**Background**

We make moulded toys and want a ready-to-fly quadcopter with a camera, for children and first-time pilots. It will crash often, so people nearby need protection from the propellers. It flies indoors, and outdoors on still days up to 35 °C. We expect to sell 50,000 a year.

**Goals**

- Size: within 530 × 530 × 125 mm, guards and propellers included, to suit our carton.
- Mass: 300 g ready to fly.
- Hover: nine minutes on one charge, drawing no more than 33 W at 7.4 V.
- Thrust: at least 1.5 times the weight, for flips.
- Payload: a 20 g camera module under the belly, recording on a removable microSD card (15 × 11 × 1 mm).
- Visibility: seen from below at dusk, and nose told from tail by day.

**Constraints**

- It takes our stock pack: 7.4 V, 850 mAh, 47 g, 58 × 30 mm and 14 to 16 mm thick. The pack has a keyed 15 A power plug and a three-pin balance plug. It comes out for charging without tools, and a 10 N finger pull must open whatever holds it in.
- It answers our 2.4 GHz transmitter.
- It survives a hard landing of 12 N upward on one leg or under one rotor, and 6 N of sideways skid on a leg.
- A 5 N bump from outside must not push a guard into a propeller.
- Factory cost: US$ 16 complete, without transmitter and charger.
- Our presses take no piece larger than 250 mm square.
- Assembly is by hand with screwdrivers. We have no welding and no adhesives that need curing.

**Design reasoning**

## What hovering asks of each rotor

I design for 346 g: 338 g as estimated with its own 12 g camera, plus 8 g to fill the 20 g payload. That is 3.39 N, or 0.85 N per rotor. Flips at 1.5 times the weight need 1.27 N each.

Hard landings put 12 N under one foot or one rotor, and a skid puts 6 N sideways on a foot. The guards must take 5 N from outside.

## Large slow propellers, and how to turn them

For a given thrust, ideal hover power falls as the propeller grows, so diameter comes first.

| Choice | Alternative | Why it loses |
|---|---|---|
| 190 mm propellers, 260 mm between neighbouring axes | 215 mm on 285 mm, filling the 530 mm limit | Saves 12 % of ideal power, but each arm grows 18 mm and mass is the tightest target |
| Brushed motor, 6 : 1 gears | The same motor driving directly | Its steady 2.6 mN m turns only a 40 mm propeller of like proportions, at 4.8 times the ideal power |
| Brushed motor, 6 : 1 gears | Brushless direct drive | No gears, but four three-phase controllers; the cost aim rules it out |
| Two shells and four bolted-on pods | One-piece frame with guards | 480 mm across; the presses stop at 250 mm |
| Outward hoop on three struts | Full ring | About 4 g more per rotor, and a closed ring cannot go on from below past its own arm |

With a thrust coefficient of 0.11, a 190 mm propeller at 5,500 rpm gives 0.11 × 1.2 × 91.7² × 0.19⁴ = 1.45 N. Hover at 346 g needs about 4,210 rpm.

## Torque through one pair of gears

| Per rotor | Needed | Available |
|---|---|---|
| Hover | 12.3 mN m; with longer hoops 12.3 × 362 / 346 = 12.9 mN m | 2.6 × 6 × 0.9 = 14 mN m |
| Full thrust | 21 mN m | 4 × 6 × 0.9 = 21.6 mN m |

The margin at full thrust is only 3 %, and in hover with longer hoops 9 %, so the motor's heat must be tested at that weight. The motor is a 12 × 25 mm coreless type, running at 33,000 rpm at its peak.

The gears are module 0.4, with 11 and 66 teeth on 15.4 mm centres. The peak tooth force is 21.6 / 13.2 = 1.6 N, which bends the teeth with about 1.6 / (2.6 × 0.4 × 0.3) = 5 MPa, low for either plastic. Wear and heat at 33,000 rpm, and blade strikes in crashes, have to be tested. One glass-filled carrier holds the motor's pilot and both bearing seats, so the centre distance comes from one moulding.

The 3 mm shaft runs in two 3 × 6 × 2.5 mm ball bearings, 22 mm apart at their middles. Lift pulls the wheel's hub up against the lower inner ring. A collar above leaves 0.2 mm of end play. Flats drive the propeller and a cross screw holds it.

Diagonal rotors turn alike and neighbours turn opposite ways, so speed differences can yaw the craft. The front propellers are red and the rear ones black, which tells nose from tail by day.

A propeller of the wrong hand pushes down and can flip the craft into someone, so each hand has its own shape of shaft end and bore. The counter-clockwise pair has one flat, 0.3 mm from the axis; the clockwise pair has two, each 0.75 mm from it. Even with the shaft's end pushed aside in the bore, about 0.3 mm of hub stops a wrong propeller 6.5 mm too high, where its screw hole lies above the shaft.

## Keeping a bumped guard out of the blades

The hoop stands at z = 92 mm and 108 mm from the rotor axis. Where the struts pass under the blade tips, about 12 mm is free. I estimate that a 5 N bump lifts the hoop 7 to 8 mm and leaves about 4 mm. Unfilled PP is about a quarter as stiff and would use up the whole gap, so the guard is PP with 30 % glass.

About 150 mm stays open between neighbouring hoops, where a child's hand can reach the blades, and fingers can pass over the hoops anywhere, as the blade tips turn 11 mm higher, at z = 103 mm. That misses the protection that people nearby need: each hoop must rise to blade height and run on round both sides almost to its arm, at up to 4 g per rotor, and the bump be worked out again. A warning on the box and in the leaflet doesn't guard the blades' open top and underside: they need grilles, unless the buyer accepts them open.

## Where a hard landing goes

- **Leg:** 6 N sideways acts 46 mm below the weakest section. There, 6.4 mm of rib, 4.2 mm thick, gives about 19 mm³ of section modulus, so the stress is about 15 MPa in PP, which yields at about 30. The 12 N upward, 16 mm outside the ribs' middle, gives 12 / 27 + 12 × 16 / 214 = 1.3 MPa there.
- **Pod:** a claw under each side of the pod takes the 12 N and passes it straight up into the guard's collar and the carrier. If one claw takes it all, the narrowest strip, beside the slot in the cup's cheek, sees at most about 12 / (1.3 × 1.6) = 6 MPa in compression.
- **Arm joint:** the carrier's tongue is held at 122 and 136 mm from the centre, and the claw is at 193 mm. The outer screw sees 12 × (193 − 122) / 14 = 61 N. With 3.2 mm of full thread in ABS, that is 3 MPa of shear.

## A pack that a child can change

The pack slides in from the tail. An 8 mm foam pad above it is squeezed 1.2 mm by a 14 mm pack and 3.2 mm by a 16 mm one. It sticks in the middle of a pocket 20 mm long, so its length can still be changed after the pull is measured. The model shows the pad as a 15 mm pack squeezes it, 5.8 mm high. There is 17.5 mm of height under the tray's roof, so a pack swollen to 17 mm doesn't jam there. But it squeezes the pad 4.2 mm and may take 8.4 × 4.2 / 3.2 = 11 N or more to draw, so a shorter or softer pad has to be worked out.

The door swings on two pins and snaps behind the jambs. The aircraft's power lead has 115 mm free, so the plugs follow the pack out and are parted in the open.

## Wiring and switching

A blocked motor would draw 8.4 V / 0.85 ohm = 9.9 A, but its plug is rated for 3 A. The controller therefore measures each motor's current and holds it to 3 A. Full thrust takes about 11 A in all, behind a 15 A fuse.

A small slide switch cannot carry that. It feeds only the regulator and lamps, and pull-downs hold the motors off when it is open.

Each hollow arm carries a motor pair and a lamp pair. The motor pair lies in a notched rib. A lamp shines down from each arm and a fifth sits in the nose. The aerial is 31 mm of wire, a quarter wave at 2.4 GHz.

## Materials and tools at 50,000 a year

| Pieces | Material | Process | What it asks of the shape |
|---|---|---|---|
| Shells, pod covers, tray, camera case, switch cap | ABS | Injection moulding | Thin walls, draft, openings along the pull |
| Pod cups | ABS | Injection moulding, two slides | Cheeks formed from the sides |
| Battery door | ABS | Injection moulding | Parted through its pins |
| Carriers | PA6-GF30 | Injection moulding | Bearing and motor seats without draft, on crush ribs |
| Guards | PP-GF30 | Injection moulding | Parting follows the rising struts |
| Legs, propellers | PP | Injection moulding | Blade edges no thinner than 0.75 mm |
| Wheel and collar; pinion | Acetal; PA6 | Injection moulding | Fed evenly round the bore |
| Lenses | PS | Injection moulding | Flange or plate behind the opening |
| Rotor shafts | Stainless steel 303 | Turned, milled, ground | Plain bar with one flat or two |
| Boards; battery pad | FR4; foam | Etched and soldered; die cut | Flat |

Motors, bearings, pack, plugs, switch, camera modules and screws are bought. Each hand of propeller has one mould, which shoots both colours.

## Building and opening it

1. Lenses, lamps, tray and boards go into the lower shell.
2. Finished drives come from a supplier with their leads on. They drop into the arms, those with one flat at front left and rear right as you face the nose, and are screwed down and plugged in.
3. The pack and door go in, and the upper shell closes over them with eight screws from below.
4. Pod covers, guards, cups and legs follow, then propellers and camera.

A motor is reached by removing the propeller, cup and cover. Its plug lies under the upper shell. A broken guard needs only the cup off first.

## Check against the brief

| Target | Verdict |
|---|---|
| 530 × 530 × 125 mm | Met: 480 × 480 × 110 mm |
| 300 g | Missed: about 338 g estimated; the filled guards and carriers add to it, and longer hoops up to 16 g more. Thinner walls would break sooner: does the buyer accept 354 g and 37 W? |
| 33 W in hover | Missed: 5.4 W per rotor / 0.9 / 0.73 motor efficiency × 4 + 2 W = 35 W with full payload, and about 34 W with the 12 g camera; longer hoops make it up to 37 W |
| Nine minutes | To be tested: 6.3 Wh × 0.9 / 35 W = 9.7 min, or 9.2 min at 37 W |
| Thrust 1.5 × weight | To be tested: 5.8 / 3.39 = 1.7 at 7.4 V (1.6 with longer hoops), less as the pack runs down |
| 20 g payload, microSD | Met: two belly screws share 0.2 N, or 0.7 N in a 3.6 g landing; the slot fits the 15 × 11 × 1 mm card, and the card stands 4.5 mm out to be pinched |
| Seen at dusk; nose from tail | To be tested: arm lamps; red front propellers |
| Stock pack, no tools, 10 N | To be tested: the door opens at about 7 N by calculation; a foam pad 20 mm long may hold a 16 mm pack with up to 14 N, so it is 12 mm long, which gives 14 × 12 / 20 = 8.4 N, to be measured with a 16 mm pack |
| 2.4 GHz link | Aerial fits the band; range to be tested, and the receiver to be matched to the transmitter's protocol, which the buyer must supply |
| Landing and skid | To be tested: stresses are low, but at 338 g, 12 N is only 3.6 g (3.5 g with longer hoops) |
| 5 N bump | To be tested: about 4 mm estimated to remain with the present hoops; to be worked out again for the longer ones |
| People nearby protected from the propellers | Missed: a hand can reach the blades between the hoops and over them; the higher, longer hoops are still to be drawn, and so are grilles, which add more mass, unless the buyer accepts open blades |
| 35 °C | To be tested: the motor can is estimated near 75 °C, hence the filled-nylon carrier |
| 250 mm presses | Met: the shells are the largest, 219 mm square |
| Hand assembly | Met, at a cost to be added: nothing is welded or needs curing, and as the gears and bearings need a hand press and the leads a soldering iron, suppliers do both; the 58 screws left to us are a lot of labour |
| US$ 16 | Not costed; brushed motors with one transistor each, and shared propeller moulds, serve it |

Two more weak spots: a hard push may still force a wrong propeller on, and changing the battery door means opening the shell. At least 0.73 mm² of PP stands in a wrong propeller's way and starts to yield at about 0.73 × 30 = 22 N, so forcing one on has to be tested. A thumb can push harder than that, so the flats must first be redrawn to overlap more.

## Not yet fit for release

The model that follows doesn't have the higher, longer hoops, the flats that overlap more or the pad for swollen packs yet. Its release waits for them, for the tests and costing still open above, for the transmitter's protocol, and for the buyer's answer on mass, power and open blades.

design.py (build123d, millimetres) builds the pieces and their assembly, and ends with product, the parts list, where each made piece names the folder of its shop programs. Its other words: bodies: what moves as one, the first standing still; joins: how the copies of a body hold; joints: a tree, each at 0 in the pose drawn; after: joints that move first; holds_by: the pair that keeps a setting, or hand, or load; flexible: thin and springy; stops: copies that meet at the end of a range; couples: gears, screws, belts and cables; cables: drawn only; order: each copy with the way it comes from, and how far; show: about six seconds of the product at work; comes_out: pulls right out; limbs: a latch, tab or flap that bends as part of its piece; yearly: how many are made in a year; spec: the ratings, loads, sizes and flows of such a product; drives: what moves each axis; tools: tool points with their payload; balances: it walks, flies, swims or balances. Part 1 of 2:

FILE: design.py
"""Toy quadcopter with camera: four geared, brushed rotors on an X-shaped moulded shell. The nose points to -y."""
import math
from functools import cache

from build123d import *


# Layout. Pods and arms are drawn along +x, pods about their rotor axis; heights are from the floor.
ROTOR_PITCH, HEIGHT = 260, 110
ROTOR_R = ROTOR_PITCH / math.sqrt(2)
ARMS = {"front left": -135, "front right": -45, "rear right": 45, "rear left": 135}
BLADE_ANGLES = (136.5, -136.5, -46.5, 46.5)
HANDS = (1, -1, 1, -1)
WALL, THIN, DRAFT, PLAY = 1.1, 1.0, 1.0, 0.1

# Thread-forming screws, which lock in their own threads: (diameter, length)
SHELL_SCREW, SHORT_SCREW, MID_SCREW, LONG_SCREW, PROP_SCREW = (2, 10), (1.7, 5), (1.7, 7), (1.7, 12), (1.4, 7)
SHELL_PILOT, SHELL_CLEAR, SHELL_BOSS, SHELL_WELL = 1.6, 2.2, 4, 4.2
PILOT, FILLED_PILOT, CLEAR, BOSS = 1.35, 1.45, 1.9, 3.4  # the wider pilot is for glass-filled nylon

# Shells. 1 is the upper, -1 the lower. Outlines are the waist's half width, then (along the arm, half width).
SEAM, ARM_END, BAND_W, BAND_PROUD = 67, 143, 3, 0.4
RIM = (57, (68, 20), (106, 13.2), (150, 11))
CREASE = {1: (29, (47, 11), (90, 6.5), (150, 4.5)), -1: (22, (47, 8), (90, 5.5), (150, 3))}
CROWN = {1: ((0, 98), (55, 95.5), (105, 88.5), (150, 84)), -1: ((0, 49), (55, 51), (105, 56), (150, 59.5))}  # (radius, z)
SHOULDER = {1: (0.45, 0.35, 22), -1: (0.25, 0.45, 22)}  # upright share, fullness, slope at the crease
VENT_FIRST, VENT_PITCH, VENT_COUNT, VENT_W, VENT_L = 56, 4, 6, 1.2, 8.5
NOSE_NOTCH, NOSE_SLIT, NOSE_SLANT = (41, 4), (36, 3), 30  # each (width at its top, height); their ends slant opposite ways
NOSE_WALL, NOSE_BOARD = -55.2, -52  # y of the nose wall's back and of the lamp board's face
ROOT_SCREW, ROOT_SPLIT, END_SCREW, END_SPLIT, TONGUE_SCREW = 50, 80, 136, 68, 122  # along the arm, and z where bosses meet
RIB_AT, RIB_TOP, WIRE_NOTCH, WIRE_Z = 108, 69.5, 3.2, 66

# Battery bay, tray and door. The bay takes packs 14 to 16 thick and frees one swollen to 17; behind the pack it widens to a porch for the plugs.
BAY_W, BAY_FRONT, BAY_Z = 37.8, -23, 46.5
PORCH_W, PORCH_FRONT, PORCH_REAR = 44.6, 40, 63.4
BAY_FLOOR = BAY_Z + WALL
RAIL_X, RAIL_H = 7, 0.8
BATTERY, BATTERY_FRONT, BATTERY_NOSE, BATTERY_HEADROOM = (30, 58, 15), -15, 5, 2.5
BATTERY_Z, BATTERY_REAR = BAY_FLOOR + RAIL_H, BATTERY_FRONT + BATTERY[1]
TAB_W, TAB_T, TAB_END = 10, 0.3, PORCH_REAR + 15  # the pack's pull tab runs out under the door
PAD_ROOM = 20  # length of the pad's pocket, which leaves room for a longer pad
PAD, PAD_CORNER, PAD_SQUEEZE, PAD_Y = (10, 12, 8), 3, 2.2, 8  # soft open-cell foam: 2.4 to 8.4 N draw a pack of 14 to 16 from under it
TRAY_Z, TRAY_REAR, TRAY_SCREW, TRAY_FOOT = 55, 34, (20.5, 13.5), 1.5
TRAY_ROOF, PAD_SEAT = BATTERY_Z + BATTERY[2] + BATTERY_HEADROOM, BATTERY_Z + BATTERY[2] + PAD[2] - PAD_SQUEEZE
JAMB_X, JAMB_FRONT, JAMB_LEAD = 20, 49, (1.2, 2.2)  # the mouth's chamfer presses the barbs in as they swing in sideways
HINGE_Y, HINGE_Z, HINGE_PIN, HINGE_PLAY, PIN_END, PIN_L, DOOR_T, DOOR_OPEN = 60, SEAM, 2.4, 0.3, 22, 4.3, 1.5, 175
CATCH_Z, CATCH_W, CATCH_L, BARB, CATCH_BEND = 56.5, 8, 13.5, 0.95, 4.2
LIP_X, LIP_W, LIP_L, LIP_HOOK = 12.5, 11, 9, 2.5
PACK_STOP_X, PACK_STOP_T, PACK_STOP_Z, PACK_PLAY = 13.8, 1.8, (58.6, 62), 0.5

# Boards
BOARD, BOARD_Z, BOARD_HOLE, BOARD_CORNER = (45, 45, 1.2), 71.5, 19.5, 1.5
MOTOR_SOCKET, LAMP_SOCKET, NOSE_SOCKET, BELLY_SOCKET = (18, 11.6), (13, 19.3), (0, -19.3), (19.8, 0)
POWER_PADS, AERIAL_PAD, AERIAL_L, WIRE_PITCH = (2.4, 19.5), (-20.3, 0), 31, 3.6
POWER_WIRE, POWER_BEND, GRIP_Y, GRIP_Z = 1.8, 5.8, 27, 79  # 0.5 mm2 silicone wire
XH_PITCH, PICO_PITCH = 2.5, 1.25  # JST XH and Molex PicoBlade
LAMP_BOARD, LAMP_HOLE, LAMP_PEG, LAMP_PADS = (34, 8, 0.8), 14, 1.8, -10.8
LAMP_AT, LAMP_Z, LENS, LENS_Z = 85, 61, (16, 6), 52.8
SWITCH_BOARD, SWITCH_X, SWITCH_Z, SWITCH_HOLE = (13, 28, 1.0), 30, 57, 11.4
SWITCH_Y, CAMERA_SOCKET_Y, SWITCH_PADS_X = -4, 4.6, 4.6
SWITCH, LEVER, THROW = (4.3, 8.6, 4.5), (2, 4.2), 2  # SS12D07 slide switch
PANEL_W, PANEL_Y, PANEL_Z, PLUG_WINDOW = 9.4, (-10.4, 9.5), 50, (6, 6.4)
CAP, CAP_FLANGE, CAP_Z = (4.2, 4.6, 5), (6.4, 7.6, 1), 52.3

# Legs: radial plane at LEG_ANGLE from x; outline as (radius, z)
LEG_ANGLE, LEG_TOP, LEG_T = 24.5, 50, 4.2
LEG_OUTLINE = ((36, 50), (36, 45), (62, 5), (67, 5), (61, 50))
LEG_POCKETS = (((54, 40), (54, 47), (59.5, 47), (64, 12), (61, 12)), ((38.5, 45), (38.5, 47), (52, 47), (52, 38), (55.5, 23), (53, 23)))
FOOT_R, FOOT_D = 65.5, 7
EAR_R, EAR_Y, EAR_L, EAR_T, LEG_PEG, LEG_PEG_D, PLINTH_W = 52, 4.2, 16, 2.2, 42, 2.4, 7.4
LEG_SCREWS = ((EAR_R, -EAR_Y), (EAR_R, EAR_Y))

# Pod
NECK = ARM_END - ROTOR_R
POD_R, POD_NECK, POD_Z, POD_TOP, POD_SHOULDER, COVER_WALL = 21.5, 11.2, 66, 85, (6.5, 5.6), 0.95
HOOD_R, HOOD_TOP, HOOD_TAIL, HOOD_TAIL_W = (8.6, 7.6), 96, (-35, -25.5), 4.2
HOOD_WINDOW, POD_EYE, POD_VENT = (-20.5, -7.5, 4.4), 13, (-38.8, -35.4, 3.2)
DECK_Z, DECK_T, DECK_RIM = 64, 1.2, 67.5
TUBE_D, TUBE_Z, TUBE_TOP, TUBE_BORE = 8.2, 63, 87.5, 5.1
TONGUE_W, TONGUE_TOP, SOCKET_TOP, GUARD_BOSS_TOP = 12, 74, 75, 70
POD_SCREW, GUARD_SCREW, GUARD_SCREW_ANGLE = (-18.5, 10.8), 18, 30
CUP_SIDE, CUP_T, CUP_FLOOR, CUP_RIM, CLAW_Z = 14.2, 1.7, 40, 3.5, 21
CUP_PARTING, CLAW_RIB_X, CLAW_RIB = CUP_FLOOR - 0.45, 8.8, (1.2, 4.5)
CUP_POST, CUP_POST_W, CUP_PEG, CUP_LUG = (-28.5, -21), 6.5, 1.8, (4.6, 2)

# Drive
MOTOR_D, MOTOR_L, MOTOR_SHAFT, MOTOR_SHAFT_L = 12, 25, 1.5, 7
MOTOR_PILOT, MOTOR_PEG, MOTOR_PEG_R = (6, 1), 1.2, 4.4  # the boss on its face sets the gears' centres; a peg in that face takes its torque
AIR_GAP, AIR_WINDOW = 1.2, 4.6  # the downwash runs down round the can, and out through the deck
MODULE, PINION_TEETH, GEAR_TEETH, SHIFT = 0.4, 11, 66, 0.35
PINION_THINNING, GEAR_THINNING, ADDENDUM, DEDENDUM = 0.03, 0.11, 0.95, 1.45  # the mesh runs free with its centres 0.1 out either way
CENTRES = MODULE * (PINION_TEETH + GEAR_TEETH) / 2
RATIO = GEAR_TEETH / PINION_TEETH
GEAR_Z, GEAR_W, GEAR_HUB, PINION_W = 59, 2.6, 5.6, 3.6
BEARING, BALL, BALL_CIRCLE = (3, 6, 2.5), 0.8, 4.4  # MR63ZZ
BEARING_LAND, SHOULDER_D, SHAFT_PLAY = 3.9, 3.7, 0.008  # the inner ring across, what bears on it, and the shaft's slip fit in it
GRIP, GEAR_GRIP, COLLAR_GRIP, KNURL_CREST = 0.05, 0.03, 0.08, 0.1  # interferences, and what knurling adds to the shaft
MOTOR_CRUSH, BEARING_CRUSH = 0.2, 0.06  # on ribs; the gear's hub and the shaft collar keep the bearings in their seats
SHAFT_D, SHAFT_Z, SHAFT_L, KNURL_L, SHAFT_CHAMFER, CROSS_Z, CROSS_D = BEARING[0] - SHAFT_PLAY, 57, 45, 4.5, 0.3, 99, 1.6
FLATS, FLAT_Z = {1: (0.3,), -1: (0.75, -0.75)}, 95.5  # y of each hand's flats: they drive the propeller, whose hub stops on their shoulder, and keep the other hand off
SHAFT_COLLAR, END_PLAY = (5.6, 2.2), 0.2
MOTOR_Z = DECK_Z + DECK_T

# Propeller. Rows: (radius, leading edge y, z, trailing edge y, z, camber, thickness)
PROP_D, HUB_D, HUB_Z = 190, 8, 90
CROSS_SEAT, PROP_PILOT = 3.1, 1.1
BLADE = ((0, 9.2, 107.7, -9.2, 107.7, 1.4, 1.4), (6, 9.1, 108.5, -10, 105.8, 1.8, 1.4), (12, 9, 108.7, -13, 102.8, 2.2, 1.3), (18.5, 8.8, 108.2, -17, 100.2, 2.2, 1.2),
         (PROP_D / 2 - 2.5, 5.9, 104.3, -6.4, 102.3, 0.5, 1.0), (PROP_D / 2, 4.4, 104.1, -4.9, 102.6, 0.3, 0.9))
BLADE_EDGE = 0.75  # the thinnest edge that fills in PP

# Guard. Its struts follow RISE, (radius, z).
GUARD_R, GUARD_Z, GUARD_ANGLE, GUARD_CORNER = 108, 92, 78, 11
HOOP, STRUT, STRUT_ROOT = (3.6, 2.8), (2.5, 3), (2.8, 5)  # (wide, deep); a 5 N bump leaves them clear of the blades
COLLAR_IN, COLLAR_R, COLLAR_Z, COLLAR_MID, COLLAR_TOP, COLLAR_ANGLE = 15.5, 26, 59.7, 62.4, 65.1, 85
COLLAR_EYE, COLLAR_EYE_R, STRUT_START = 2.4, 23, COLLAR_R - 4.5
RISE = ((COLLAR_R - 1, COLLAR_MID), (40, 65), (60, 72), (82, 80.5), (96, 88.5), (GUARD_R - 2.2, GUARD_Z))

# Camera
CAMERA, CAMERA_FRONT, CAMERA_CORNER = (26, 46, 14), 6, 4
CAMERA_Z = BAY_Z - CAMERA[2] / 2
CAMERA_EAR, CAMERA_SCREW = (20.2, 24), (8.5, 17)  # x, and y from the camera's front
BARREL_D, SENSOR, RECORDER, RECORDER_Y, RECORDER_Z = 7, (8, 4), (22, 31.5, 1), 13, -2.2
CARD, CARD_PROUD = (11, 15, 1), 4.5  # microSD, in a short push-pull holder: its end stands out of the case to be pinched
CARD_Y, CARD_Z = CAMERA[1] + CARD_PROUD - CARD[1], RECORDER_Z + RECORDER[2] + 0.4
CAMERA_LEAD_Y, CAMERA_WELL_Z = 12, RECORDER_Z - THIN

BOTTOM = (Align.CENTER, Align.CENTER, Align.MIN)
SIDES = (-1, 1)
QUARTERS = [(x, y) for x in SIDES for y in SIDES]


def lean(height, angle=DRAFT):
    return abs(height) * math.tan(math.radians(angle))


def polar(radius, angle, z=0):
    return Vector(radius, 0, z).rotate(Axis.Z, angle)


def post(d, root, tip, at=(0, 0), draft=0.6):
    """A round boss or core pin from z = root to z = tip, d across at its tip."""
    plane = Plane((*at, root), x_dir=(1, 0, 0), z_dir=(0, 0, tip - root))
    if not draft:
        return Solid.make_cylinder(d / 2, abs(tip - root), plane)
    return Solid.make_cone(d / 2 + lean(tip - root, draft), d / 2, abs(tip - root), plane)


def pin(d, mouth, end, at=(0, 0), lead=0.3, draft=0.6):
    """A bore from z = mouth to z = end, d across under the lead-in at its mouth. Seats that grip have no draft."""
    way = math.copysign(1, end - mouth)
    corners = [(0, mouth), (d / 2 + lead, mouth), (d / 2, mouth + way * lead), (d / 2 - lean(end - mouth, draft), end), (0, end)]
    return Solid.revolve(Face(Wire.make_polygon([(r, 0, z) for r, z in corners])), 360, Axis.Z).moved(Location((*at, 0)))


def pad(xs, ys, root, tip, corner=0, draft=0.6):
    """A drafted rib, pad or window from z = root to z = tip, of the size xs, ys at its tip."""
    more = lean(tip - root, draft)
    with BuildPart() as made:
        with BuildSketch(Plane.XY.offset(root)):
            with Locations((sum(xs) / 2, sum(ys) / 2)):
                size = (abs(xs[1] - xs[0]) + 2 * more, abs(ys[1] - ys[0]) + 2 * more)
                RectangleRounded(*size, corner + more) if corner else Rectangle(*size)
        extrude(amount=abs(tip - root), dir=(0, 0, tip - root), taper=draft) if tip > root else extrude(amount=tip - root, taper=draft)
    return made.solid()


def span(size, middle=0):
    return (middle - size / 2, middle + size / 2)


def on_arms(*shapes):
    return [shape.rotate(Axis.Z, angle) for shape in shapes for angle in ARMS.values()]


def on_legs(*shapes):
    return [shape.rotate(Axis.Z, base + side * LEG_ANGLE) for shape in shapes for base in (0, 180) for side in SIDES]


def crossing(curve, point, way):
    """Where a plane curve crosses the line through point along way."""
    hand = lambda t: (curve @ t - point).cross(way).Z
    low, high, first = 0.0, 1.0, hand(0)
    for _ in range(30):
        middle = (low + high) / 2
        low, high = (middle, high) if hand(middle) * first > 0 else (low, middle)
    return curve @ low


# ---------------------------------------------------------------- shells

@cache
def bay_curve(waist, *rows):
    """The hollow curve from the end of one front arm to the end of the other."""
    half = [Vector(s, -w).rotate(Axis.Z, -45) for s, w in rows]
    return Edge.make_spline([Vector(-p.X, p.Y) for p in half[::-1]] + [Vector(0, -waist)] + half)


@cache
def crown_curve(side):
    return Edge.make_spline([Vector(*p) for p in CROWN[side]], [Vector(1, 0), Vector(1, -0.07 * side)])


def crown_z(side, radius):
    return crossing(crown_curve(side), Vector(radius, 0), Vector(0, 1)).Y


def half_width(outline, along):
    return -crossing(bay_curve(*outline), polar(along, -45), Vector(1, 1)).rotate(Axis.Z, 45).Y


def flank_section(side, inset, angle):
    """A section of the scoop that forms the flank between two arms, from the seam up to the crease."""
    focus, inward = Vector(0, -RIM[-1][0] * math.sqrt(2)), polar(1, 90 + angle)
    rim, crease = (crossing(bay_curve(*outline), focus, inward) for outline in (RIM, CREASE[side]))
    run, rise = (crease - rim).length, abs(crown_z(side, crease.length) - SEAM)
    upright, full, slope = SHOULDER[side]
    curve = Edge.make_bezier((0, 0), (lean(upright * rise, 2.5), upright * rise), (full * run, rise - lean((1 - full) * run, slope)), (run, rise))
    spots = [curve @ (k / 8) + (curve % (k / 8)).rotate(Axis.Z, -90) * inset for k in range(9)]
    spots[0] -= (curve % 0) * 0.6
    spots.append(spots[-1] + (curve % 1) * (spots[-1] - spots[-2]).length)
    far = 30 - (rim - focus).length
    place = lambda p: rim + inward * p.X + Vector(0, 0, SEAM + side * p.Y)
    corners = [place(p) for p in (spots[-1], Vector(spots[-1].X, 40), Vector(far, 40), Vector(far, spots[0].Y), spots[0])]
    return Wire([Edge.make_spline([place(p) for p in spots], parameters=list(range(10))), *(Edge.make_line(a, b) for a, b in zip(corners, corners[1:]))])


def arm_limit(side, along):
    """A square whose sides cross the four arms, with draft from the seam."""
    return pad(span(2 * along), span(2 * along), SEAM - side, SEAM + side * 33).rotate(Axis.Z, 45)


@cache
def hull(side, inset=0.0, end=ARM_END):
    """The solid body above or below the seam: a shallow dome less four scoops."""
    scoop = Solid.make_loft([flank_section(side, inset, 44.5 * k / 8) for k in range(-8, 9)])
    top = crown_curve(side).moved(Location((0, -side * inset)))
    with BuildPart() as body:
        with BuildSketch(Plane.XZ):
            with BuildLine():
                add(top)
                Polyline(top @ 0, (0, SEAM), (CROWN[side][-1][0], SEAM), top @ 1)
            make_face()
        revolve()
        add(arm_limit(side, end - lean(33, 0.6)), mode=Mode.INTERSECT)
        for k in range(4):
            add(scoop.rotate(Axis.Z, 90 * k), mode=Mode.SUBTRACT)
    return body.solid()


def bands(side):
    return (hull(side, -BAND_PROUD, ARM_END + PLAY) - arm_limit(side, ARM_END - BAND_W)).solids()


def room(side):
    return hull(side, WALL, ARM_END + 2)


def mid_wall(side):
    return hull(side, WALL / 2, ARM_END + 1)


@cache
def vents():
    """Six slots in each flank of each arm's root."""
    slots = []
    for k in range(VENT_COUNT):
        along = VENT_FIRST + k * VENT_PITCH
        inner = half_width(CREASE[1], along) - 0.8
        slots += [pad(span(VENT_W, along), (side * inner, side * (inner + VENT_L)), 98, 78, draft=0.5) for side in SIDES]
    return on_arms(*slots)


def slanted(width, top, bottom, slant, ys):
    """A bar from y = ys[0] to ys[1], width across at z = top; its ends slant outward on the way down."""
    half = width / 2 + (top - bottom) * math.tan(math.radians(slant))
    corners = ((-width / 2, top), (width / 2, top), (half, bottom), (-half, bottom))
    return Solid.extrude(Face(Wire.make_polygon([(x, ys[0], z) for x, z in corners])), (0, ys[1] - ys[0], 0))


def nose_notch(inset=0.0):
    return slanted(NOSE_NOTCH[0] - 2 * inset, SEAM + NOSE_NOTCH[1], SEAM - 1, NOSE_SLANT, (-62, NOSE_WALL + 0.7))


def pin_slots(side):
    """Half of each seat for the door's pins, above (1) or below (-1) the seam."""
    seat = HINGE_PIN + HINGE_PLAY
    return [pad((x * (PIN_END - PIN_L - HINGE_PLAY), x * (PIN_END + HINGE_PLAY)), span(seat, HINGE_Y), HINGE_Z - side, HINGE_Z + side * seat / 2, draft=0) for x in SIDES]


def pin_blocks(tip):
    return [pad((x * (JAMB_X + 0.3), x * (PIN_END + HINGE_PLAY + WALL)), (HINGE_Y - 2.2, HINGE_Y + 2.5), SEAM, tip) for x in SIDES]


def make_upper_shell():
    ceiling = lambda along: crown_z(1, along) - WALL / 2
    nose_stop = pad(span(THIN), (NOSE_BOARD - 1, NOSE_BOARD + 3), 90, SEAM - 2 + LAMP_BOARD[1] + PLAY)
    brow = pad(span(2 * JAMB_X + 2), (RIM[0] - 1, HINGE_Y - DOOR_T / 2 - 0.4), SEAM, SEAM + WALL)
    with BuildPart() as shell:
        add(hull(1))
        add([*bands(1), brow, *pin_blocks(SEAM + 2.5)])  # the brow closes the porch, the blocks keep the door's pins down
        add(room(1), mode=Mode.SUBTRACT)
        for along, split in ((ROOT_SCREW, ROOT_SPLIT), (END_SCREW, END_SPLIT)):  # screw bosses
            add(on_arms(post(SHELL_BOSS, ceiling(along), split, (along, 0))))
            add(on_arms(pin(SHELL_PILOT, split, ceiling(along) - WALL, (along, 0), draft=0.3)), mode=Mode.SUBTRACT)
        add(nose_stop & mid_wall(1))  # it keeps the nose lamp down
        add([*vents(), nose_notch(), *pin_slots(1)], mode=Mode.SUBTRACT)
    return shell.part


def bay(inset=0.0):
    return pad(span(BAY_W - 2 * inset), (BAY_FRONT + inset, PORCH_FRONT + 5), SEAM, BAY_Z + inset, 2 - inset, draft=0.5)


def porch(inset=0.0, rear=PORCH_REAR):
    return pad(span(PORCH_W - 2 * inset), (PORCH_FRONT + inset, rear), SEAM, BAY_Z + inset, 0 if inset else 0.6, draft=0.5)


def plinths(inset=0.0):
    return on_legs(pad((LEG_OUTLINE[0][0] - 1 + inset, LEG_OUTLINE[-1][0] + 1 - inset), span(PLINTH_W - 2 * inset), SEAM - 2 + inset, LEG_TOP + inset, 2.5 - inset))


def doorway():
    """The way between the jambs, flared at its mouth."""
    flare = JAMB_LEAD[0] / JAMB_LEAD[1]
    half = [(JAMB_X, JAMB_FRONT - 1), (JAMB_X, PORCH_REAR - JAMB_LEAD[1]), (JAMB_X + JAMB_LEAD[0] + flare, PORCH_REAR + 1)]
    outline = lambda z: Wire.make_polygon([(side * (x + lean(z - BAY_FLOOR, 0.5)), y, z) for side in SIDES for x, y in half[::side]])
    return Solid.make_loft([outline(BAY_FLOOR), outline(SEAM + 1)], True)


def lens_window(grow=0.0, root=LENS_Z - 2, tip=LAMP_Z - THIN):
    return pad(span(LENS[0] + 2 * grow, LAMP_AT), span(LENS[1] + 2 * grow), root, tip, LENS[1] / 2 - 0.5 + grow)


def switch_panel(inset=0.0):
    return pad(span(PANEL_W - 2 * inset, SWITCH_X), (PANEL_Y[0] + inset, PANEL_Y[1] - inset), SWITCH_Z + inset, PANEL_Z + inset, 1.6 - inset)


def screw_wells(grow=0.0):
    return on_arms(post(SHELL_WELL + 2 * grow, 47, ROOT_SPLIT - 1.5 + grow, (ROOT_SCREW, 0)), post(SHELL_WELL + 2 * grow, 55, DECK_Z - 1.2 + grow, (END_SCREW, 0)))


def make_lower_shell():
    floor = lambda along: crown_z(-1, along) + WALL / 2
    rib_half = half_width(RIM, RIB_AT) - WALL - 0.4
    nose_foot, slit_z = SEAM - 2, SEAM + NOSE_NOTCH[1] - NOSE_SLIT[1]
    with BuildPart() as shell:
        add(hull(-1))
        add([*bands(-1), bay(), porch(), *pin_blocks(SEAM - 3), *plinths(), switch_panel(), *on_legs(*[post(BOSS, SEAM - 2, LEG_TOP, at) for at in LEG_SCREWS])])
        add([post(BOSS, 56, BAY_Z, (side * CAMERA_EAR[0], CAMERA_FRONT + CAMERA_EAR[1])) for side in SIDES])
        add(room(-1), mode=Mode.SUBTRACT)
        # All that follows is inside
        add([pad((side * (JAMB_X - 0.2), side * (PORCH_W / 2 - 0.4)), (JAMB_FRONT, HINGE_Y), BAY_FLOOR, SEAM, draft=0.5) for side in SIDES])
        add([bay(WALL), porch(WALL, JAMB_FRONT - 0.1), *plinths(WALL), switch_panel(WALL), doorway()], mode=Mode.SUBTRACT)
        standing = [
            *on_arms(pad(span(THIN, RIB_AT), span(40), 50, SEAM + 1), pad((ARM_END - 1.8, ARM_END - 0.7), span(40), 55, DECK_Z), lens_window(THIN)),
            *[post(BOSS, 45, TRAY_Z + 0.5, (side * CAMERA_EAR[0], CAMERA_FRONT + CAMERA_EAR[1])) for side in SIDES],
            *[post(BOSS, 45, SWITCH_Z, (SWITCH_X, side * SWITCH_HOLE)) for side in SIDES],
            *[post(BOSS, 45, TRAY_Z, (x * TRAY_SCREW[0], y * TRAY_SCREW[1])) for x, y in QUARTERS],
            *[pad((side * (RIM[0] - 4), side * (RIM[0] - WALL - 0.3)), span(THIN), 58, SEAM + 1) for side in SIDES],
            *[pad((side * (LAMP_BOARD[0] / 2 - 1.6), side * (LAMP_BOARD[0] / 2 + 1.3)), (NOSE_WALL + 1.2, NOSE_BOARD + 2.2), 55, SEAM + 1) for side in SIDES],
            pad(span(NOSE_NOTCH[0] + 4.4), (NOSE_WALL - WALL, NOSE_WALL), 60, SEAM + 1)]
        add([piece & mid_wall(-1) for piece in standing])
        add(on_legs(*[post(BOSS - 0.2, LEG_TOP + WALL / 2, LEG_TOP + 6.7, at) for at in LEG_SCREWS]))
        add(on_arms(pad(span(THIN - 0.05, RIB_AT), span(2 * rib_half), SEAM, RIB_TOP)))
        add([pad((side * (RIM[0] - 3.9), side * (RIM[0] - WALL - 0.4)), span(THIN - 0.05), SEAM, RIB_TOP) for side in SIDES])
        add([pad((side * (LAMP_BOARD[0] / 2 - 1.5), side * (LAMP_BOARD[0] / 2 + 1.2)), (NOSE_WALL + 1.3, NOSE_BOARD + 2.1), SEAM, slit_z + 2) for side in SIDES])
        add(pad(span(2 * NOSE_NOTCH[0]), (NOSE_WALL - WALL + 0.05, NOSE_WALL - 0.05), SEAM, SEAM + NOSE_NOTCH[1] - PLAY, draft=0.5) & nose_notch(0.25))
        add([pad(span(THIN, side * RAIL_X), (BATTERY_FRONT, HINGE_Y - DOOR_T / 2 - PLAY), BAY_FLOOR, BATTERY_Z) for side in SIDES])
        add(on_arms(post(SHELL_WELL + 2 * THIN, floor(ROOT_SCREW), ROOT_SPLIT, (ROOT_SCREW, 0)),
                    post(SHELL_WELL + 2 * THIN, floor(END_SCREW) + 0.3, DECK_Z, (END_SCREW, 0)),
                    post(BOSS, floor(TONGUE_SCREW), DECK_Z, (TONGUE_SCREW, 0)),
                    *[post(BOSS, floor(LAMP_AT + side * LAMP_HOLE), LAMP_Z, (LAMP_AT + side * LAMP_HOLE, 0)) for side in SIDES]))
        add(on_arms(post(LAMP_PEG, LAMP_Z, LAMP_Z + 1.5, (LAMP_AT - LAMP_HOLE, 0))))
        add([*screw_wells(), *on_arms(lens_window(0, LENS_Z - 3, LAMP_Z))], mode=Mode.SUBTRACT)
        add([*on_arms(post(SHELL_CLEAR, ROOT_SPLIT - 2, ROOT_SPLIT + 1, (ROOT_SCREW, 0), 0), post(SHELL_CLEAR, DECK_Z - 2, DECK_Z + 1, (END_SCREW, 0), 0),
                      pin(PILOT, DECK_Z, floor(TONGUE_SCREW) + 0.3, (TONGUE_SCREW, 0)), pin(PILOT, LAMP_Z, floor(LAMP_AT + LAMP_HOLE) + 0.3, (LAMP_AT + LAMP_HOLE, 0)),
                      pad(span(4, RIB_AT), span(WIRE_NOTCH), RIB_TOP + 1, WIRE_Z - 0.7)),
             *on_legs(*[pin(PILOT, LEG_TOP, LEG_TOP + 5.6, at) for at in LEG_SCREWS], post(LEG_PEG_D + PLAY, LEG_TOP - 1, LEG_TOP + 2, (LEG_PEG, 0), 0)),
             *[pin(PILOT, TRAY_Z, 50.4, (x * TRAY_SCREW[0], y * TRAY_SCREW[1])) for x, y in QUARTERS],
             *[pin(PILOT, SWITCH_Z, SWITCH_Z - 4.5, (SWITCH_X, side * SWITCH_HOLE)) for side in SIDES],
             *[pin(PILOT, BAY_Z, TRAY_Z - 0.7, (side * CAMERA_EAR[0], CAMERA_FRONT + CAMERA_EAR[1])) for side in SIDES],
             pad(span(CAP[0] + 0.6, SWITCH_X), span(CAP[1] + THROW + 0.8, SWITCH_Y), PANEL_Z - 1, PANEL_Z + 1.5, 0.6, draft=0),
             pad(span(PLUG_WINDOW[0], SWITCH_X), span(PLUG_WINDOW[1], CAMERA_SOCKET_Y), PANEL_Z - 1, PANEL_Z + 1.5, 0.6, draft=0),
             *pin_slots(-1), slanted(NOSE_SLIT[0], slit_z + NOSE_SLIT[1], slit_z, -NOSE_SLANT, (NOSE_WALL - 2, NOSE_WALL + 0.5)),
             pad(span(LAMP_BOARD[0] + 2 * PLAY), (NOSE_BOARD, NOSE_BOARD + 1), SEAM + 6, nose_foot)], mode=Mode.SUBTRACT)
    return shell.part


# ---------------------------------------------------------------- battery bay

TRAY_HALF, TRAY_FRONT = BATTERY[0] / 2 + 0.6, BATTERY_FRONT - 0.3


def tray_room(grow=0.0, rear=TRAY_REAR + 2):
    return pad(span(2 * (TRAY_HALF + grow)), (TRAY_FRONT - grow, rear), TRAY_Z, TRAY_ROOF + grow)


def pad_pocket(grow=0.0):
    return pad(span(PAD[0] + 0.6 + 2 * grow), span(PAD_ROOM + 0.6 + 2 * grow, PAD_Y), TRAY_ROOF - 0.5, PAD_SEAT + grow, PAD_CORNER + 0.3 + grow)


def make_battery_tray():
    """A hat section over the battery, with a pocket for the pad and four feet that carry the flight board's posts."""
    with BuildPart() as tray:
        add([tray_room(THIN, TRAY_REAR), pad_pocket(THIN)])
        add([pad(span(THIN - 0.1, x * (TRAY_HALF + THIN / 2)), (-BOARD_HOLE - 0.6, TRAY_FRONT), TRAY_Z, TRAY_ROOF + 0.3, draft=0.5) for x in SIDES])
        for x, y in QUARTERS:
            add(pad((x * (TRAY_HALF + 0.3), x * (TRAY_SCREW[0] + 2.3)), (y * (TRAY_SCREW[1] - 2.3), y * (BOARD_HOLE + 2.3)), TRAY_Z, TRAY_Z + TRAY_FOOT, 1))
            add(post(BOSS, TRAY_Z + TRAY_FOOT, BOARD_Z, (x * BOARD_HOLE, y * BOARD_HOLE)))
            add(pad((x * (TRAY_HALF + 0.5), x * (BOARD_HOLE - 1)), span(THIN, y * BOARD_HOLE), TRAY_Z + TRAY_FOOT, TRAY_ROOF))
            add([pin(PILOT, BOARD_Z, BOARD_Z - 5.5, (x * BOARD_HOLE, y * BOARD_HOLE)), post(1.6, TRAY_Z, BOARD_Z - 7, (x * BOARD_HOLE, y * BOARD_HOLE)),
                 post(CLEAR, TRAY_Z, TRAY_Z + 2, (x * TRAY_SCREW[0], y * TRAY_SCREW[1]), 0)], mode=Mode.SUBTRACT)
        add([tray_room(), pad_pocket()], mode=Mode.SUBTRACT)
        with BuildSketch(Plane.XY.offset(TRAY_ROOF)):  # cooling windows
            with Locations((0, BATTERY_FRONT + 5.5)):
                RectangleRounded(27, 7, 3)
            with GridLocations(22, 0, 2, 1), Locations((0, PAD_Y + 5)):
                RectangleRounded(6, 34, 2.5)
        extrude(amount=THIN, mode=Mode.SUBTRACT)
        add([pad(span(THIN, x * POWER_PADS[0] + y * (POWER_WIRE + THIN - 0.2) / 2), span(3, GRIP_Y), TRAY_ROOF + THIN, GRIP_Z + 1.8, draft=0.5) for x, y in QUARTERS])  # they grip the power lead
    return tray.part


def make_battery_pad():
    """Cut from foam PAD[2] thick, but drawn as the pack squeezes it, with a touch of grip; its top is at z = 0."""
    with BuildPart() as foam:
        with BuildSketch():
            RectangleRounded(PAD[0], PAD[1], PAD_CORNER)
        extrude(amount=PAD_SQUEEZE - PAD[2] - 0.02)
    return foam.part


DOOR_HALF, DOOR_DROP = JAMB_X - 0.3, HINGE_Z - BAY_FLOOR - 0.45


def lip_lane(side):
    """What a finger lip lies within, drafted toward the tail."""
    return pad(span(LIP_W, side * LIP_X), span(10, -DOOR_DROP), 0, -LIP_L - DOOR_T).rotate(Axis.X, 90)


def make_battery_door():
    """About its hinge axis (x), shut. Two catches hook behind the jambs, with barbs that are ramped both ways; a rib stops the pack at its protection board."""
    back, hook = -DOOR_T / 2, JAMB_FRONT - HINGE_Y
    swing = Solid.make_cylinder(DOOR_DROP, 2 * PIN_END, Plane.YZ.offset(-PIN_END))  # what lies within it clears the floor
    with BuildPart() as door:
        with BuildSketch(Plane.XZ.offset(back)) as plate:
            Rectangle(2 * DOOR_HALF, DOOR_DROP, align=(Align.CENTER, Align.MAX))
            fillet(plate.vertices().group_by(Axis.Y)[0], 0.8)
            with Locations((0, BATTERY_Z - HINGE_Z + 0.4)):  # the way out for the pull tab
                Rectangle(TAB_W + 2, 2, align=(Align.CENTER, Align.MAX), mode=Mode.SUBTRACT)
        extrude(amount=DOOR_T)
        with BuildSketch(Plane.YZ.offset(-PIN_END), Plane.YZ.offset(PIN_END - PIN_L)):
            Circle(HINGE_PIN / 2)
        extrude(amount=PIN_L)
        with BuildSketch(Plane.YZ) as lip:  # finger lips, hooked downward
            end, low = LIP_L - back, -DOOR_DROP
            Polygon((0, low + 1.8), (0, low), (-back, low), (end - DOOR_T, low - 0.15), (end - DOOR_T + 0.1, low - LIP_HOOK), (end, low - LIP_HOOK + 0.1), (end, low + 1.3), align=None)
            fillet(lip.vertices().filter_by_position(Axis.X, end - 0.1, end + 0.1), 0.6)
        bar = extrude(amount=DOOR_HALF, both=True, mode=Mode.PRIVATE)
        add([bar & lip_lane(side) for side in SIDES])
        for side in SIDES:
            with BuildSketch(Plane.XY.offset(CATCH_Z - HINGE_Z)):
                outline = [(DOOR_HALF - 1.2, 0), (DOOR_HALF - 0.95, back - CATCH_L), (DOOR_HALF - 0.1, back - CATCH_L), (DOOR_HALF + BARB, hook - 1.1),
                           (DOOR_HALF + BARB, hook - 0.75), (DOOR_HALF + 0.1, hook + 0.1), (DOOR_HALF, 0)]
                Polygon(*[(side * x, y) for x, y in outline][::side], align=None)
            catch = extrude(amount=CATCH_W, both=True, mode=Mode.PRIVATE)
            add(catch & pad(span(3 * DOOR_HALF), span(CATCH_W, CATCH_Z - HINGE_Z), 0, CATCH_L + 1).rotate(Axis.X, 90) & swing)
        low, high = (z - HINGE_Z for z in PACK_STOP_Z)
        for y, grow, zs in ((0, 0.2, (low - 3, high + 2)), (BATTERY_REAR + PACK_PLAY - HINGE_Y, 0, (low, high))):
            with BuildSketch(Plane.XZ.offset(-y)):
                with Locations((PACK_STOP_X, sum(zs) / 2)):
                    RectangleRounded(PACK_STOP_T + 2 * grow, zs[1] - zs[0], 0.5)
        loft()
    return door.part


def make_leg():
    """A fin in the plane y = 0: a web between three ribs, a round foot, and on top a peg and two ears that are screwed on from below."""
    with BuildPart() as leg:
        with BuildSketch(Plane.XZ):
            Polygon(*LEG_OUTLINE, align=None)
            with Locations((FOOT_R, FOOT_D / 2)):
                Circle(FOOT_D / 2)
        extrude(amount=LEG_T / 2, both=True, taper=DRAFT)
        for side in SIDES:
            with BuildSketch(Plane.XZ.offset(side * WALL / 2)) as pockets:
                for corners in LEG_POCKETS:
                    Polygon(*corners[::-1], align=None)
                fillet(pockets.vertices(), 0.5)
            extrude(amount=side * LEG_T / 2, mode=Mode.SUBTRACT)
        add(post(LEG_PEG_D, LEG_TOP - 1, LEG_TOP + 1.6, (LEG_PEG, 0), 0))
        with BuildSketch(Plane.XY.offset(LEG_TOP - EAR_T)) as ears:
            with Locations((EAR_R, 0)):
                Trapezoid(EAR_L, EAR_Y + 2.2, 48, align=(Align.CENTER, Align.MIN))
            fillet(ears.vertices().group_by(Axis.Y)[-1], 1.5)
            mirror(about=Plane.XZ)
        extrude(amount=EAR_T)
        add([post(CLEAR, LEG_TOP - EAR_T, LEG_TOP, at, 0) for at in LEG_SCREWS], mode=Mode.SUBTRACT)
    return leg.part


# ---------------------------------------------------------------- pods

def teardrop(radius, tail, tail_half, z, centre=0):
    """A circle about x = centre with two tangents to a square tail at x = tail."""
    reach = math.hypot(tail - centre, tail_half)
    touch = math.degrees(math.atan2(tail_half, tail - centre) - math.acos(radius / reach))
    middle = Vector(centre, 0, z)
    left, right, ends = middle + polar(radius, touch), middle + polar(radius, -touch), [Vector(tail, side * tail_half, z) for side in SIDES]
    return Wire([Edge.make_three_point_arc(right, middle + Vector(radius, 0), left), Edge.make_line(left, ends[1]), Edge.make_line(ends[1], ends[0]), Edge.make_line(ends[0], right)])


def pod_body(inset=0.0, past=0.0):
    """The cover's barrel: upright at its skirt, rounding in toward its flat top."""
    rings, height = [], POD_TOP - POD_Z
    for k in range(6):
        t = k / 5 * (1 - inset / height)
        bulge, slope = 0.12 * t + 0.88 * t ** 3, (0.12 + 2.64 * t * t) / height
        radius, neck = (size - drop * bulge - inset * math.hypot(1, drop * slope) for size, drop in zip((POD_R, POD_NECK), POD_SHOULDER))
        rings.append(teardrop(radius, NECK + 0.15 + lean(t * height, 0.6) - past, neck - past / 5, POD_Z + t * height))
    return Solid.make_loft(rings)


def hood_body(inset=0.0):
    """The hood over the motor, with a ramp down to the arm for its leads."""
    levels = ((POD_TOP - 3, HOOD_R[0], HOOD_TAIL[0]), (HOOD_TOP - inset, HOOD_R[1], HOOD_TAIL[1] - inset * 0.6))
    with BuildPart() as hood:
        add(Solid.make_loft([teardrop(radius - inset, tail + inset * 1.2, HOOD_TAIL_W - inset, z, -CENTRES) for z, radius, tail in levels], True))
        if not inset:
            fillet(hood.edges().group_by(Axis.Z)[-1], 1)
    return hood.solid()


def cover_windows():
    return [*[pad(HOOD_WINDOW[:2], (side * HOOD_WINDOW[2], side * 10), HOOD_TOP + 1, POD_TOP + 1) for side in SIDES],
            pad(POD_VENT[:2], span(2 * POD_VENT[2]), POD_TOP + 1, POD_TOP - 4), post(POD_EYE, POD_TOP + 1, POD_TOP - 3)]


def make_pod_cover():
    with BuildPart() as cover:
        add([pod_body(), hood_body()])
        add([pod_body(COVER_WALL, 1), hood_body(COVER_WALL)], mode=Mode.SUBTRACT)
        for side in SIDES:  # screw bosses
            at = (POD_SCREW[0], side * POD_SCREW[1])
            add(post(BOSS - 0.2, POD_TOP, DECK_RIM + 1.5, at, 0.5) & pod_body(THIN / 2))
            add(pin(PILOT, DECK_RIM + 1.5, POD_TOP - 4, at, draft=0.3), mode=Mode.SUBTRACT)
        add(pad(span(THIN, 2.5 - CENTRES), span(7), HOOD_TOP - THIN / 2, MOTOR_Z + MOTOR_L + PLAY))  # keeps the motor down
        add(cover_windows(), mode=Mode.SUBTRACT)
    return cover.part


def guard_screws():
    return [tuple(polar(GUARD_SCREW, side * GUARD_SCREW_ANGLE))[:2] for side in SIDES]


def deck_outline(inset, z):
    return teardrop(POD_R - THIN - 0.3 - inset, NECK + 0.4 + inset, POD_NECK - THIN - 0.3 - inset, z)


def crush_ribs(d, floor, mouth, count, rib, at=(0, 0)):
    """Straight ribs of radius rib that leave d free in a seat, with a lead-in toward its mouth."""
    way = math.copysign(1, mouth - floor)
    outline = [(0, floor), (rib, floor), (rib, mouth - way * 0.8), (rib / 2, mouth - way * 0.3), (0, mouth - way * 0.3)]
    one = Solid.revolve(Face(Wire.make_polygon([(r, 0, z) for r, z in outline])), 360, Axis.Z)
    return [one.moved(Location(Vector(*at) + polar(d / 2 + rib, 360 * (k + 0.5) / count))) for k in range(count)]


def make_drive_carrier():
    """Deck, bearing tube and motor socket in one moulding, with a tongue that is screwed into the arm. Only the tube's top shows."""
    top, motor, socket_r = DECK_Z + DECK_T, (-CENTRES, 0), MOTOR_D / 2 + AIR_GAP
    at_motor = lambda shapes: [shape.moved(Location((*motor, 0))) for shape in shapes]
    tongue = (TONGUE_SCREW - ROTOR_R - 3, NECK + 4)
    seats = ((TUBE_TOP - BEARING[2], TUBE_TOP), (TUBE_Z + BEARING[2], TUBE_Z))
    with BuildPart() as carrier:
        add(Solid.make_loft([deck_outline(0, DECK_Z), deck_outline(lean(DECK_RIM - DECK_Z), DECK_RIM)], True))
        add(Solid.make_loft([deck_outline(THIN + 0.1, top), deck_outline(THIN, DECK_RIM + 1)], True), mode=Mode.SUBTRACT)
        add(pad(tongue, span(TONGUE_W), DECK_Z, top, 2))
        for side in SIDES:  # the tongue's walls run on to the motor socket
            with BuildSketch(Plane.XZ):
                Polygon((tongue[0] + 2, DECK_Z), (-CENTRES - 3, DECK_Z), (-CENTRES - 3, TONGUE_TOP), (END_SCREW - ROTOR_R, TONGUE_TOP), (tongue[0] + 2, top + 1), align=None)
            wall = pad((tongue[0], -CENTRES - 3), span(THIN - 0.1, side * (TONGUE_W - THIN) / 2), DECK_Z + 0.5, TONGUE_TOP, draft=0.5)
            add(extrude(amount=TONGUE_W, both=True, mode=Mode.PRIVATE) & wall)
            add(pad((TUBE_BORE / 2, GUARD_SCREW - 1), span(THIN - 0.1), top, GUARD_BOSS_TOP - 0.2, draft=0.5).rotate(Axis.Z, side * GUARD_SCREW_ANGLE))
            add(post(BOSS, top, DECK_RIM + 1.5, (POD_SCREW[0], side * POD_SCREW[1])))
        add([post(BOSS, top, GUARD_BOSS_TOP, at) for at in guard_screws()])
        add(post(SHELL_BOSS + 0.2, top, END_SPLIT, (END_SCREW - ROTOR_R, 0)))
        add([post(2 * socket_r + 1.7, top, SOCKET_TOP, motor), post(TUBE_D, DECK_Z, TUBE_TOP), post(TUBE_D, DECK_Z, TUBE_Z)])
        with BuildSketch(Plane.XZ):
            Polygon((TUBE_BORE / 2, top), (8, top), (POD_EYE / 2 - 0.5, POD_TOP - 2), (TUBE_D / 2 - 0.2, TUBE_TOP - 0.5), (TUBE_BORE / 2, TUBE_TOP - 0.5), align=None)
        add(on_arms(extrude(amount=2, both=True, mode=Mode.PRIVATE) & pad(span(20), span(0.9), top, TUBE_TOP)))
        add(pad((socket_r - CENTRES, -TUBE_BORE / 2), span(THIN), top, SOCKET_TOP - 1))
        add([post(2 * socket_r, SOCKET_TOP + 1, top, motor), pin(MOTOR_PILOT[0] + 0.04, top, DECK_Z, motor, lead=0.2, draft=0),
             pin(TUBE_BORE, TUBE_TOP, TUBE_Z), *[pin(BEARING[1] + PLAY, mouth, floor, lead=0.2, draft=0) for floor, mouth in seats],
             *[pin(FILLED_PILOT, DECK_Z, GUARD_BOSS_TOP + 0.5, at, draft=0.3) for at in guard_screws()],
             *[post(CLEAR, DECK_RIM + 2, DECK_Z, (POD_SCREW[0], side * POD_SCREW[1])) for side in SIDES],
             post(SHELL_CLEAR, END_SPLIT, DECK_Z, (END_SCREW - ROTOR_R, 0)), post(CLEAR, DECK_Z, top, (TONGUE_SCREW - ROTOR_R, 0), 0),
             post(CUP_PEG + PLAY, DECK_Z, top, (CUP_POST[0], 0), 0)], mode=Mode.SUBTRACT)
        add(at_motor(on_arms(pad((MOTOR_D / 2 + 0.3, socket_r + 0.5), span(0.9), top, SOCKET_TOP - 1, draft=0.5))))
        add(at_motor([post(MOTOR_PEG, top, top + 1, (MOTOR_PEG_R, 0)).rotate(Axis.Z, 45)]))
        add([*crush_ribs(MOTOR_D - MOTOR_CRUSH, top, SOCKET_TOP - 1, 4, 0.4, motor), *[rib for seat in seats for rib in crush_ribs(BEARING[1] - BEARING_CRUSH, *seat, 6, 0.3)]])
        with BuildSketch(Plane.XY.offset(DECK_Z)):  # cooling windows
            with Locations((-0.5, -11.5), (-0.5, 11.5)):
                SlotOverall(15, 9)
            with Locations(motor), PolarLocations(socket_r - 1.6, 4):
                RectangleRounded(2.6, AIR_WINDOW, 0.9)
            with Locations((12.5, 0)):
                SlotOverall(11, 7.5, rotation=90)
        extrude(amount=DECK_T, mode=Mode.SUBTRACT)
    return carrier.part


def cup_floor(inset, z):
    """The outline of the cup's floor: a tail at the post, full width between the claws, a round nose."""
    tail, half, nose = CUP_POST[1] + inset, CUP_SIDE + 0.6 - inset, 15.5 - inset
    corners = [Vector(x, y, z) for x, y in ((7, half), (-1, half), (tail, CUP_POST_W / 2 - inset / 2), (tail, inset / 2 - CUP_POST_W / 2), (-1, -half), (7, -half))]
    return Wire([*(Edge.make_line(a, b) for a, b in zip(corners, corners[1:])), Edge.make_three_point_arc(corners[-1], (nose, 0, z), corners[0])])


def between_cheeks():
    """The room between the cheeks, which widens up and down from the floor."""
    return [pad(span(90), span(2 * (CUP_SIDE + 0.02)), end, CUP_PARTING, draft=0.55) for end in (DECK_Z + 20, CLAW_Z - 20)]


def make_pod_cup():
    """An open cup under the pod: two arched cheeks that end in claws, a floor, and a post at the arm's side. Above its claw each cheek bears on the guard's collar."""
    tail, floor_z = POD_SCREW[0] - CUP_LUG[0] / 2, CUP_FLOOR - CUP_RIM
    with BuildPart() as cup:
        with BuildSketch(Plane.XZ.offset(-CUP_SIDE)):
            with BuildLine():
                Polyline((tail, DECK_Z - 3.5), (tail, DECK_Z), (-1, DECK_Z), (0.5, COLLAR_MID), (12, COLLAR_MID))
                Spline((12, COLLAR_MID), (11, 43), (10, 31), (10.8, CLAW_Z + 1.5))
                ThreePointArc((10.8, CLAW_Z + 1.5), (9.3, CLAW_Z), (7.8, CLAW_Z + 1.5))
                Spline((7.8, CLAW_Z + 1.5), (4.5, 34), (-1, 46), (-9, 56), (tail, DECK_Z - 3.5))
            make_face()
            with Locations((5, 51)):
                SlotOverall(14, 6, rotation=120, mode=Mode.SUBTRACT)
        extrude(amount=-CUP_T)
        add(between_cheeks(), mode=Mode.SUBTRACT)
        add(pad(span(CUP_LUG[0], POD_SCREW[0]), (POD_SCREW[1] - CUP_LUG[0] / 2, CUP_SIDE + 0.5), DECK_Z, DECK_Z - CUP_LUG[1], 0.5))
        add(post(CLEAR, DECK_Z - CUP_LUG[1], DECK_Z, POD_SCREW, 0), mode=Mode.SUBTRACT)
        mirror(about=Plane.XZ)
        add(Solid.make_loft([cup_floor(0, CUP_FLOOR), cup_floor(lean(CUP_RIM), floor_z)], True))
        add(Solid.make_loft([cup_floor(THIN + 0.15, CUP_FLOOR - THIN), cup_floor(THIN, floor_z - 1)], True), mode=Mode.SUBTRACT)
        with BuildSketch(Plane.YZ):  # the rim runs down each claw as a rib
            Polygon((CUP_SIDE + 0.6, CLAW_Z), (CUP_SIDE + 0.6, CUP_PARTING), (CUP_SIDE - CLAW_RIB[1], CUP_PARTING), align=None)
        rib = extrude(amount=2 * CLAW_RIB_X, mode=Mode.PRIVATE) & pad(span(CLAW_RIB[0], CLAW_RIB_X), (0, 2 * CUP_SIDE), CUP_PARTING, CLAW_Z + 1)
        add([rib, rib.mirror(Plane.XZ)])
        for x, z in zip(CUP_POST, (DECK_Z, CUP_FLOOR - THIN / 2)):
            with BuildSketch(Plane.XY.offset(z)):
                with Locations((x, 0)):
                    Ellipse(1.3, CUP_POST_W / 2 - 0.2)
        loft()
        add(post(CUP_PEG, DECK_Z - 0.5, DECK_Z + DECK_T, (CUP_POST[0], 0), 0))
    return cup.part


@cache
def rise_curve():
    return Edge.make_spline([Vector(*p) for p in RISE], [Vector(1, 0), Vector(1, 0)])


def guard_z(radius):
    return RISE[0][1] if radius <= RISE[0][0] else GUARD_Z if radius >= RISE[-1][0] else crossing(rise_curve(), Vector(radius, 0), Vector(0, 1)).Y


def guard_section(middle, across, width, height):
    """An upright, nearly square oval about a point of the guard's plan, lifted onto the guard's dish."""
    full = lambda v: math.copysign(abs(v) ** 0.55, v)
    spots = [(middle + across * (width / 2 * full(math.cos(k * math.pi / 6))), height / 2 * full(math.sin(k * math.pi / 6))) for k in range(12)]
    spots = spots[3:] + spots[:3]
    return Wire([Edge.make_spline([Vector(p.X, p.Y, guard_z(p.length) + up) for p, up in spots], periodic=True, parameters=list(range(13)))])


def make_guard():
    """A collar, two side struts that curl into the hoop, and a middle strut."""
    along, across = polar(1, GUARD_ANGLE), polar(1, GUARD_ANGLE + 90)
    straight = math.sqrt((GUARD_R - GUARD_CORNER) ** 2 - GUARD_CORNER ** 2)
    centre = along * straight - across * GUARD_CORNER
    hoop_angle = math.degrees(math.atan2(centre.Y, centre.X))
    sweep = GUARD_ANGLE + 90 - hoop_angle
    size = lambda r: [tip + (root - tip) * max(0, straight - r) / (straight - STRUT_START) for root, tip in zip(STRUT_ROOT, STRUT)]
    stations = [STRUT_START + (straight - STRUT_START) * k / 20 for k in range(20)]
    rings = [guard_section(along * r, across, *size(r)) for r in stations]
    for k in range(7):
        out = polar(1, GUARD_ANGLE + 90 - sweep * k / 6)
        rings.append(guard_section(centre + out * GUARD_CORNER, out, *(a + (b - a) * k / 6 for a, b in zip(STRUT, HOOP))))
    stations = [STRUT_START + (GUARD_R - STRUT_START) * k / 20 for k in range(21)]
    middle = [guard_section(Vector(r, 0), Vector(0, 1), size(r)[0] + 2.5 * max(0, (r - 96) / 12) ** 2, size(r)[1] - 0.6 * max(0, (r - 96) / 12) ** 2) for r in stations]
    strut = Solid.make_loft(rings)
    hoop = Solid.revolve(Face(rings[-1]), -2 * hoop_angle, Axis.Z)
    seat = POD_R - THIN - 0.2
    with BuildPart() as guard:
        with BuildSketch(Plane.XZ.rotated((0, 0, -COLLAR_ANGLE))):
            Polygon((COLLAR_IN, COLLAR_MID), (COLLAR_R - 2, COLLAR_MID), (COLLAR_R - 1.8, COLLAR_Z), (COLLAR_R - 0.2, COLLAR_Z), (COLLAR_R, COLLAR_MID),
                    (COLLAR_R - 0.2, COLLAR_TOP), (seat + 0.1, COLLAR_TOP), (seat, DECK_Z), (COLLAR_IN + 0.1, DECK_Z), align=None)
        revolve(revolution_arc=2 * COLLAR_ANGLE)
        add([strut, strut.mirror(Plane.XZ), hoop, Solid.make_loft(middle)])
        add([*[post(CLEAR, COLLAR_Z, COLLAR_TOP, at, 0) for at in guard_screws()], post(COLLAR_EYE, COLLAR_TOP, COLLAR_TOP - 1, (COLLAR_EYE_R, 0), 5)], mode=Mode.SUBTRACT)
    return guard.part

# ---------------------------------------------------------------- rotors

def blade_line(row, hand, lift=0.0, swell=0.0):
    """Points across a blade on its camber line, raised by lift and by swell toward mid chord."""
    x, lead_y, lead_z, trail_y, trail_z, camber, _ = row
    ends = sorted((Vector(x, math.copysign(1, x) * hand * y, z) for y, z in ((lead_y, lead_z), (trail_y, trail_z))), key=lambda p: p.Y)
    return [ends[0] + (ends[1] - ends[0]) * t + Vector(0, 0, lift + 4 * t * (1 - t) * (camber + swell)) for t in (0, 0.25, 0.5, 0.75, 1)]


def blade_section(row, hand):
    steep = math.hypot(1, (row[2] - row[4]) / (row[1] - row[3]))
    upper, lower = (blade_line(row, hand, side * BLADE_EDGE / 2, side * (row[6] * steep - BLADE_EDGE) / 2) for side in (1, -1))
    return Wire([Edge.make_spline(upper), Edge.make_line(upper[-1], lower[-1]), Edge.make_spline(lower[::-1]), Edge.make_line(lower[0], upper[0])])


def under_blade_section(row, hand, reach=0.0):
    line = blade_line(row, hand)
    corners = [line[-1], line[-1] + Vector(0, reach), Vector(row[0], line[-1].Y + reach, HUB_Z - 30), Vector(row[0], line[0].Y - reach, HUB_Z - 30), line[0] - Vector(0, reach), line[0]]
    return Wire([Edge.make_spline(line), *(Edge.make_line(a, b) for a, b in zip(corners, corners[1:]) if a != b)])


def through_blades(section):
    """Lofts from tip to tip: the twisted middle, and on each side the blade and its tip."""
    rows = [(-row[0], *row[1:]) for row in BLADE[:0:-1]] + list(BLADE)
    return [Solid.make_loft([section(row) for row in part], ruled) for part, ruled in ((rows[:3], True), (rows[2:-2], False), (rows[-3:], True))]


def cross_hole(reach=HUB_D):
    """Seat and pilot of the cross screw, along y. It forms its thread in both walls of the hub."""
    half, pilot = HUB_D / 2 + 1, PROP_PILOT / 2
    outline = [(0, reach), (1.5, reach), (1.5, CROSS_SEAT), (pilot, CROSS_SEAT), (pilot, -half), (0, -half)]
    return Solid.revolve(Face(Wire.make_polygon([(x, y, CROSS_Z) for x, y in outline])), 360, Axis((0, 0, CROSS_Z), (0, 1, 0)))


def hub_bore(hand):
    """Right through the hub: round up to the flats' shoulder, then flatted for its hand, with draft that closes snugly on the shaft's end."""
    bore, taper = BEARING[0] + PLAY, lean(HEIGHT - FLAT_Z, 0.5)
    whole = pin(bore, HUB_Z, FLAT_Z, draft=0).fuse(post(bore - 2 * taper, FLAT_Z, HEIGHT, draft=0.5))
    return whole - [pad(span(HUB_D), (y + math.copysign(0.06, y), math.copysign(HUB_D, y)), HEIGHT + 1, FLAT_Z, draft=0.5) for y in FLATS[hand]]


@cache
def propeller(hand):
    with BuildPart() as prop:
        add(through_blades(lambda row: blade_section(row, hand)))
        add(post(HUB_D - 0.2, HEIGHT, HUB_Z) & through_blades(lambda row: under_blade_section(row, hand))[1])
        add(post(HUB_D - 2, HEIGHT - 1.2, HEIGHT, draft=30))
        add([hub_bore(hand), cross_hole()], mode=Mode.SUBTRACT)
    return prop.part


def make_propeller_ccw():
    return propeller(1)


def make_propeller_cw():
    return propeller(-1)


def gear_face(teeth, shift, thinning):
    """Involute teeth at 20 degrees, the first on +x."""
    pressure, pitch_r = math.radians(20), MODULE * teeth / 2
    base, tip, root = pitch_r * math.cos(pressure), pitch_r + MODULE * (ADDENDUM + shift), pitch_r - MODULE * (DEDENDUM - shift)
    involute = lambda angle: math.tan(angle) - angle
    half = lambda r: math.degrees((MODULE * (math.pi / 2 + 2 * shift * math.tan(pressure)) - thinning) / (2 * pitch_r) + involute(pressure) - involute(math.acos(min(1, base / r))))
    radii, step, edges = [root + (tip - root) * k / 4 for k in range(5)], 360 / teeth, []
    for k in range(teeth):
        rising, falling = ([polar(r, k * step + side * half(r)) for r in radii] for side in SIDES)
        edges += [Edge.make_spline(rising), Edge.make_line(rising[-1], falling[-1]), Edge.make_spline(falling[::-1]), Edge.make_line(falling[0], polar(root, (k + 1) * step - half(root)))]
    return Face(Wire(edges))
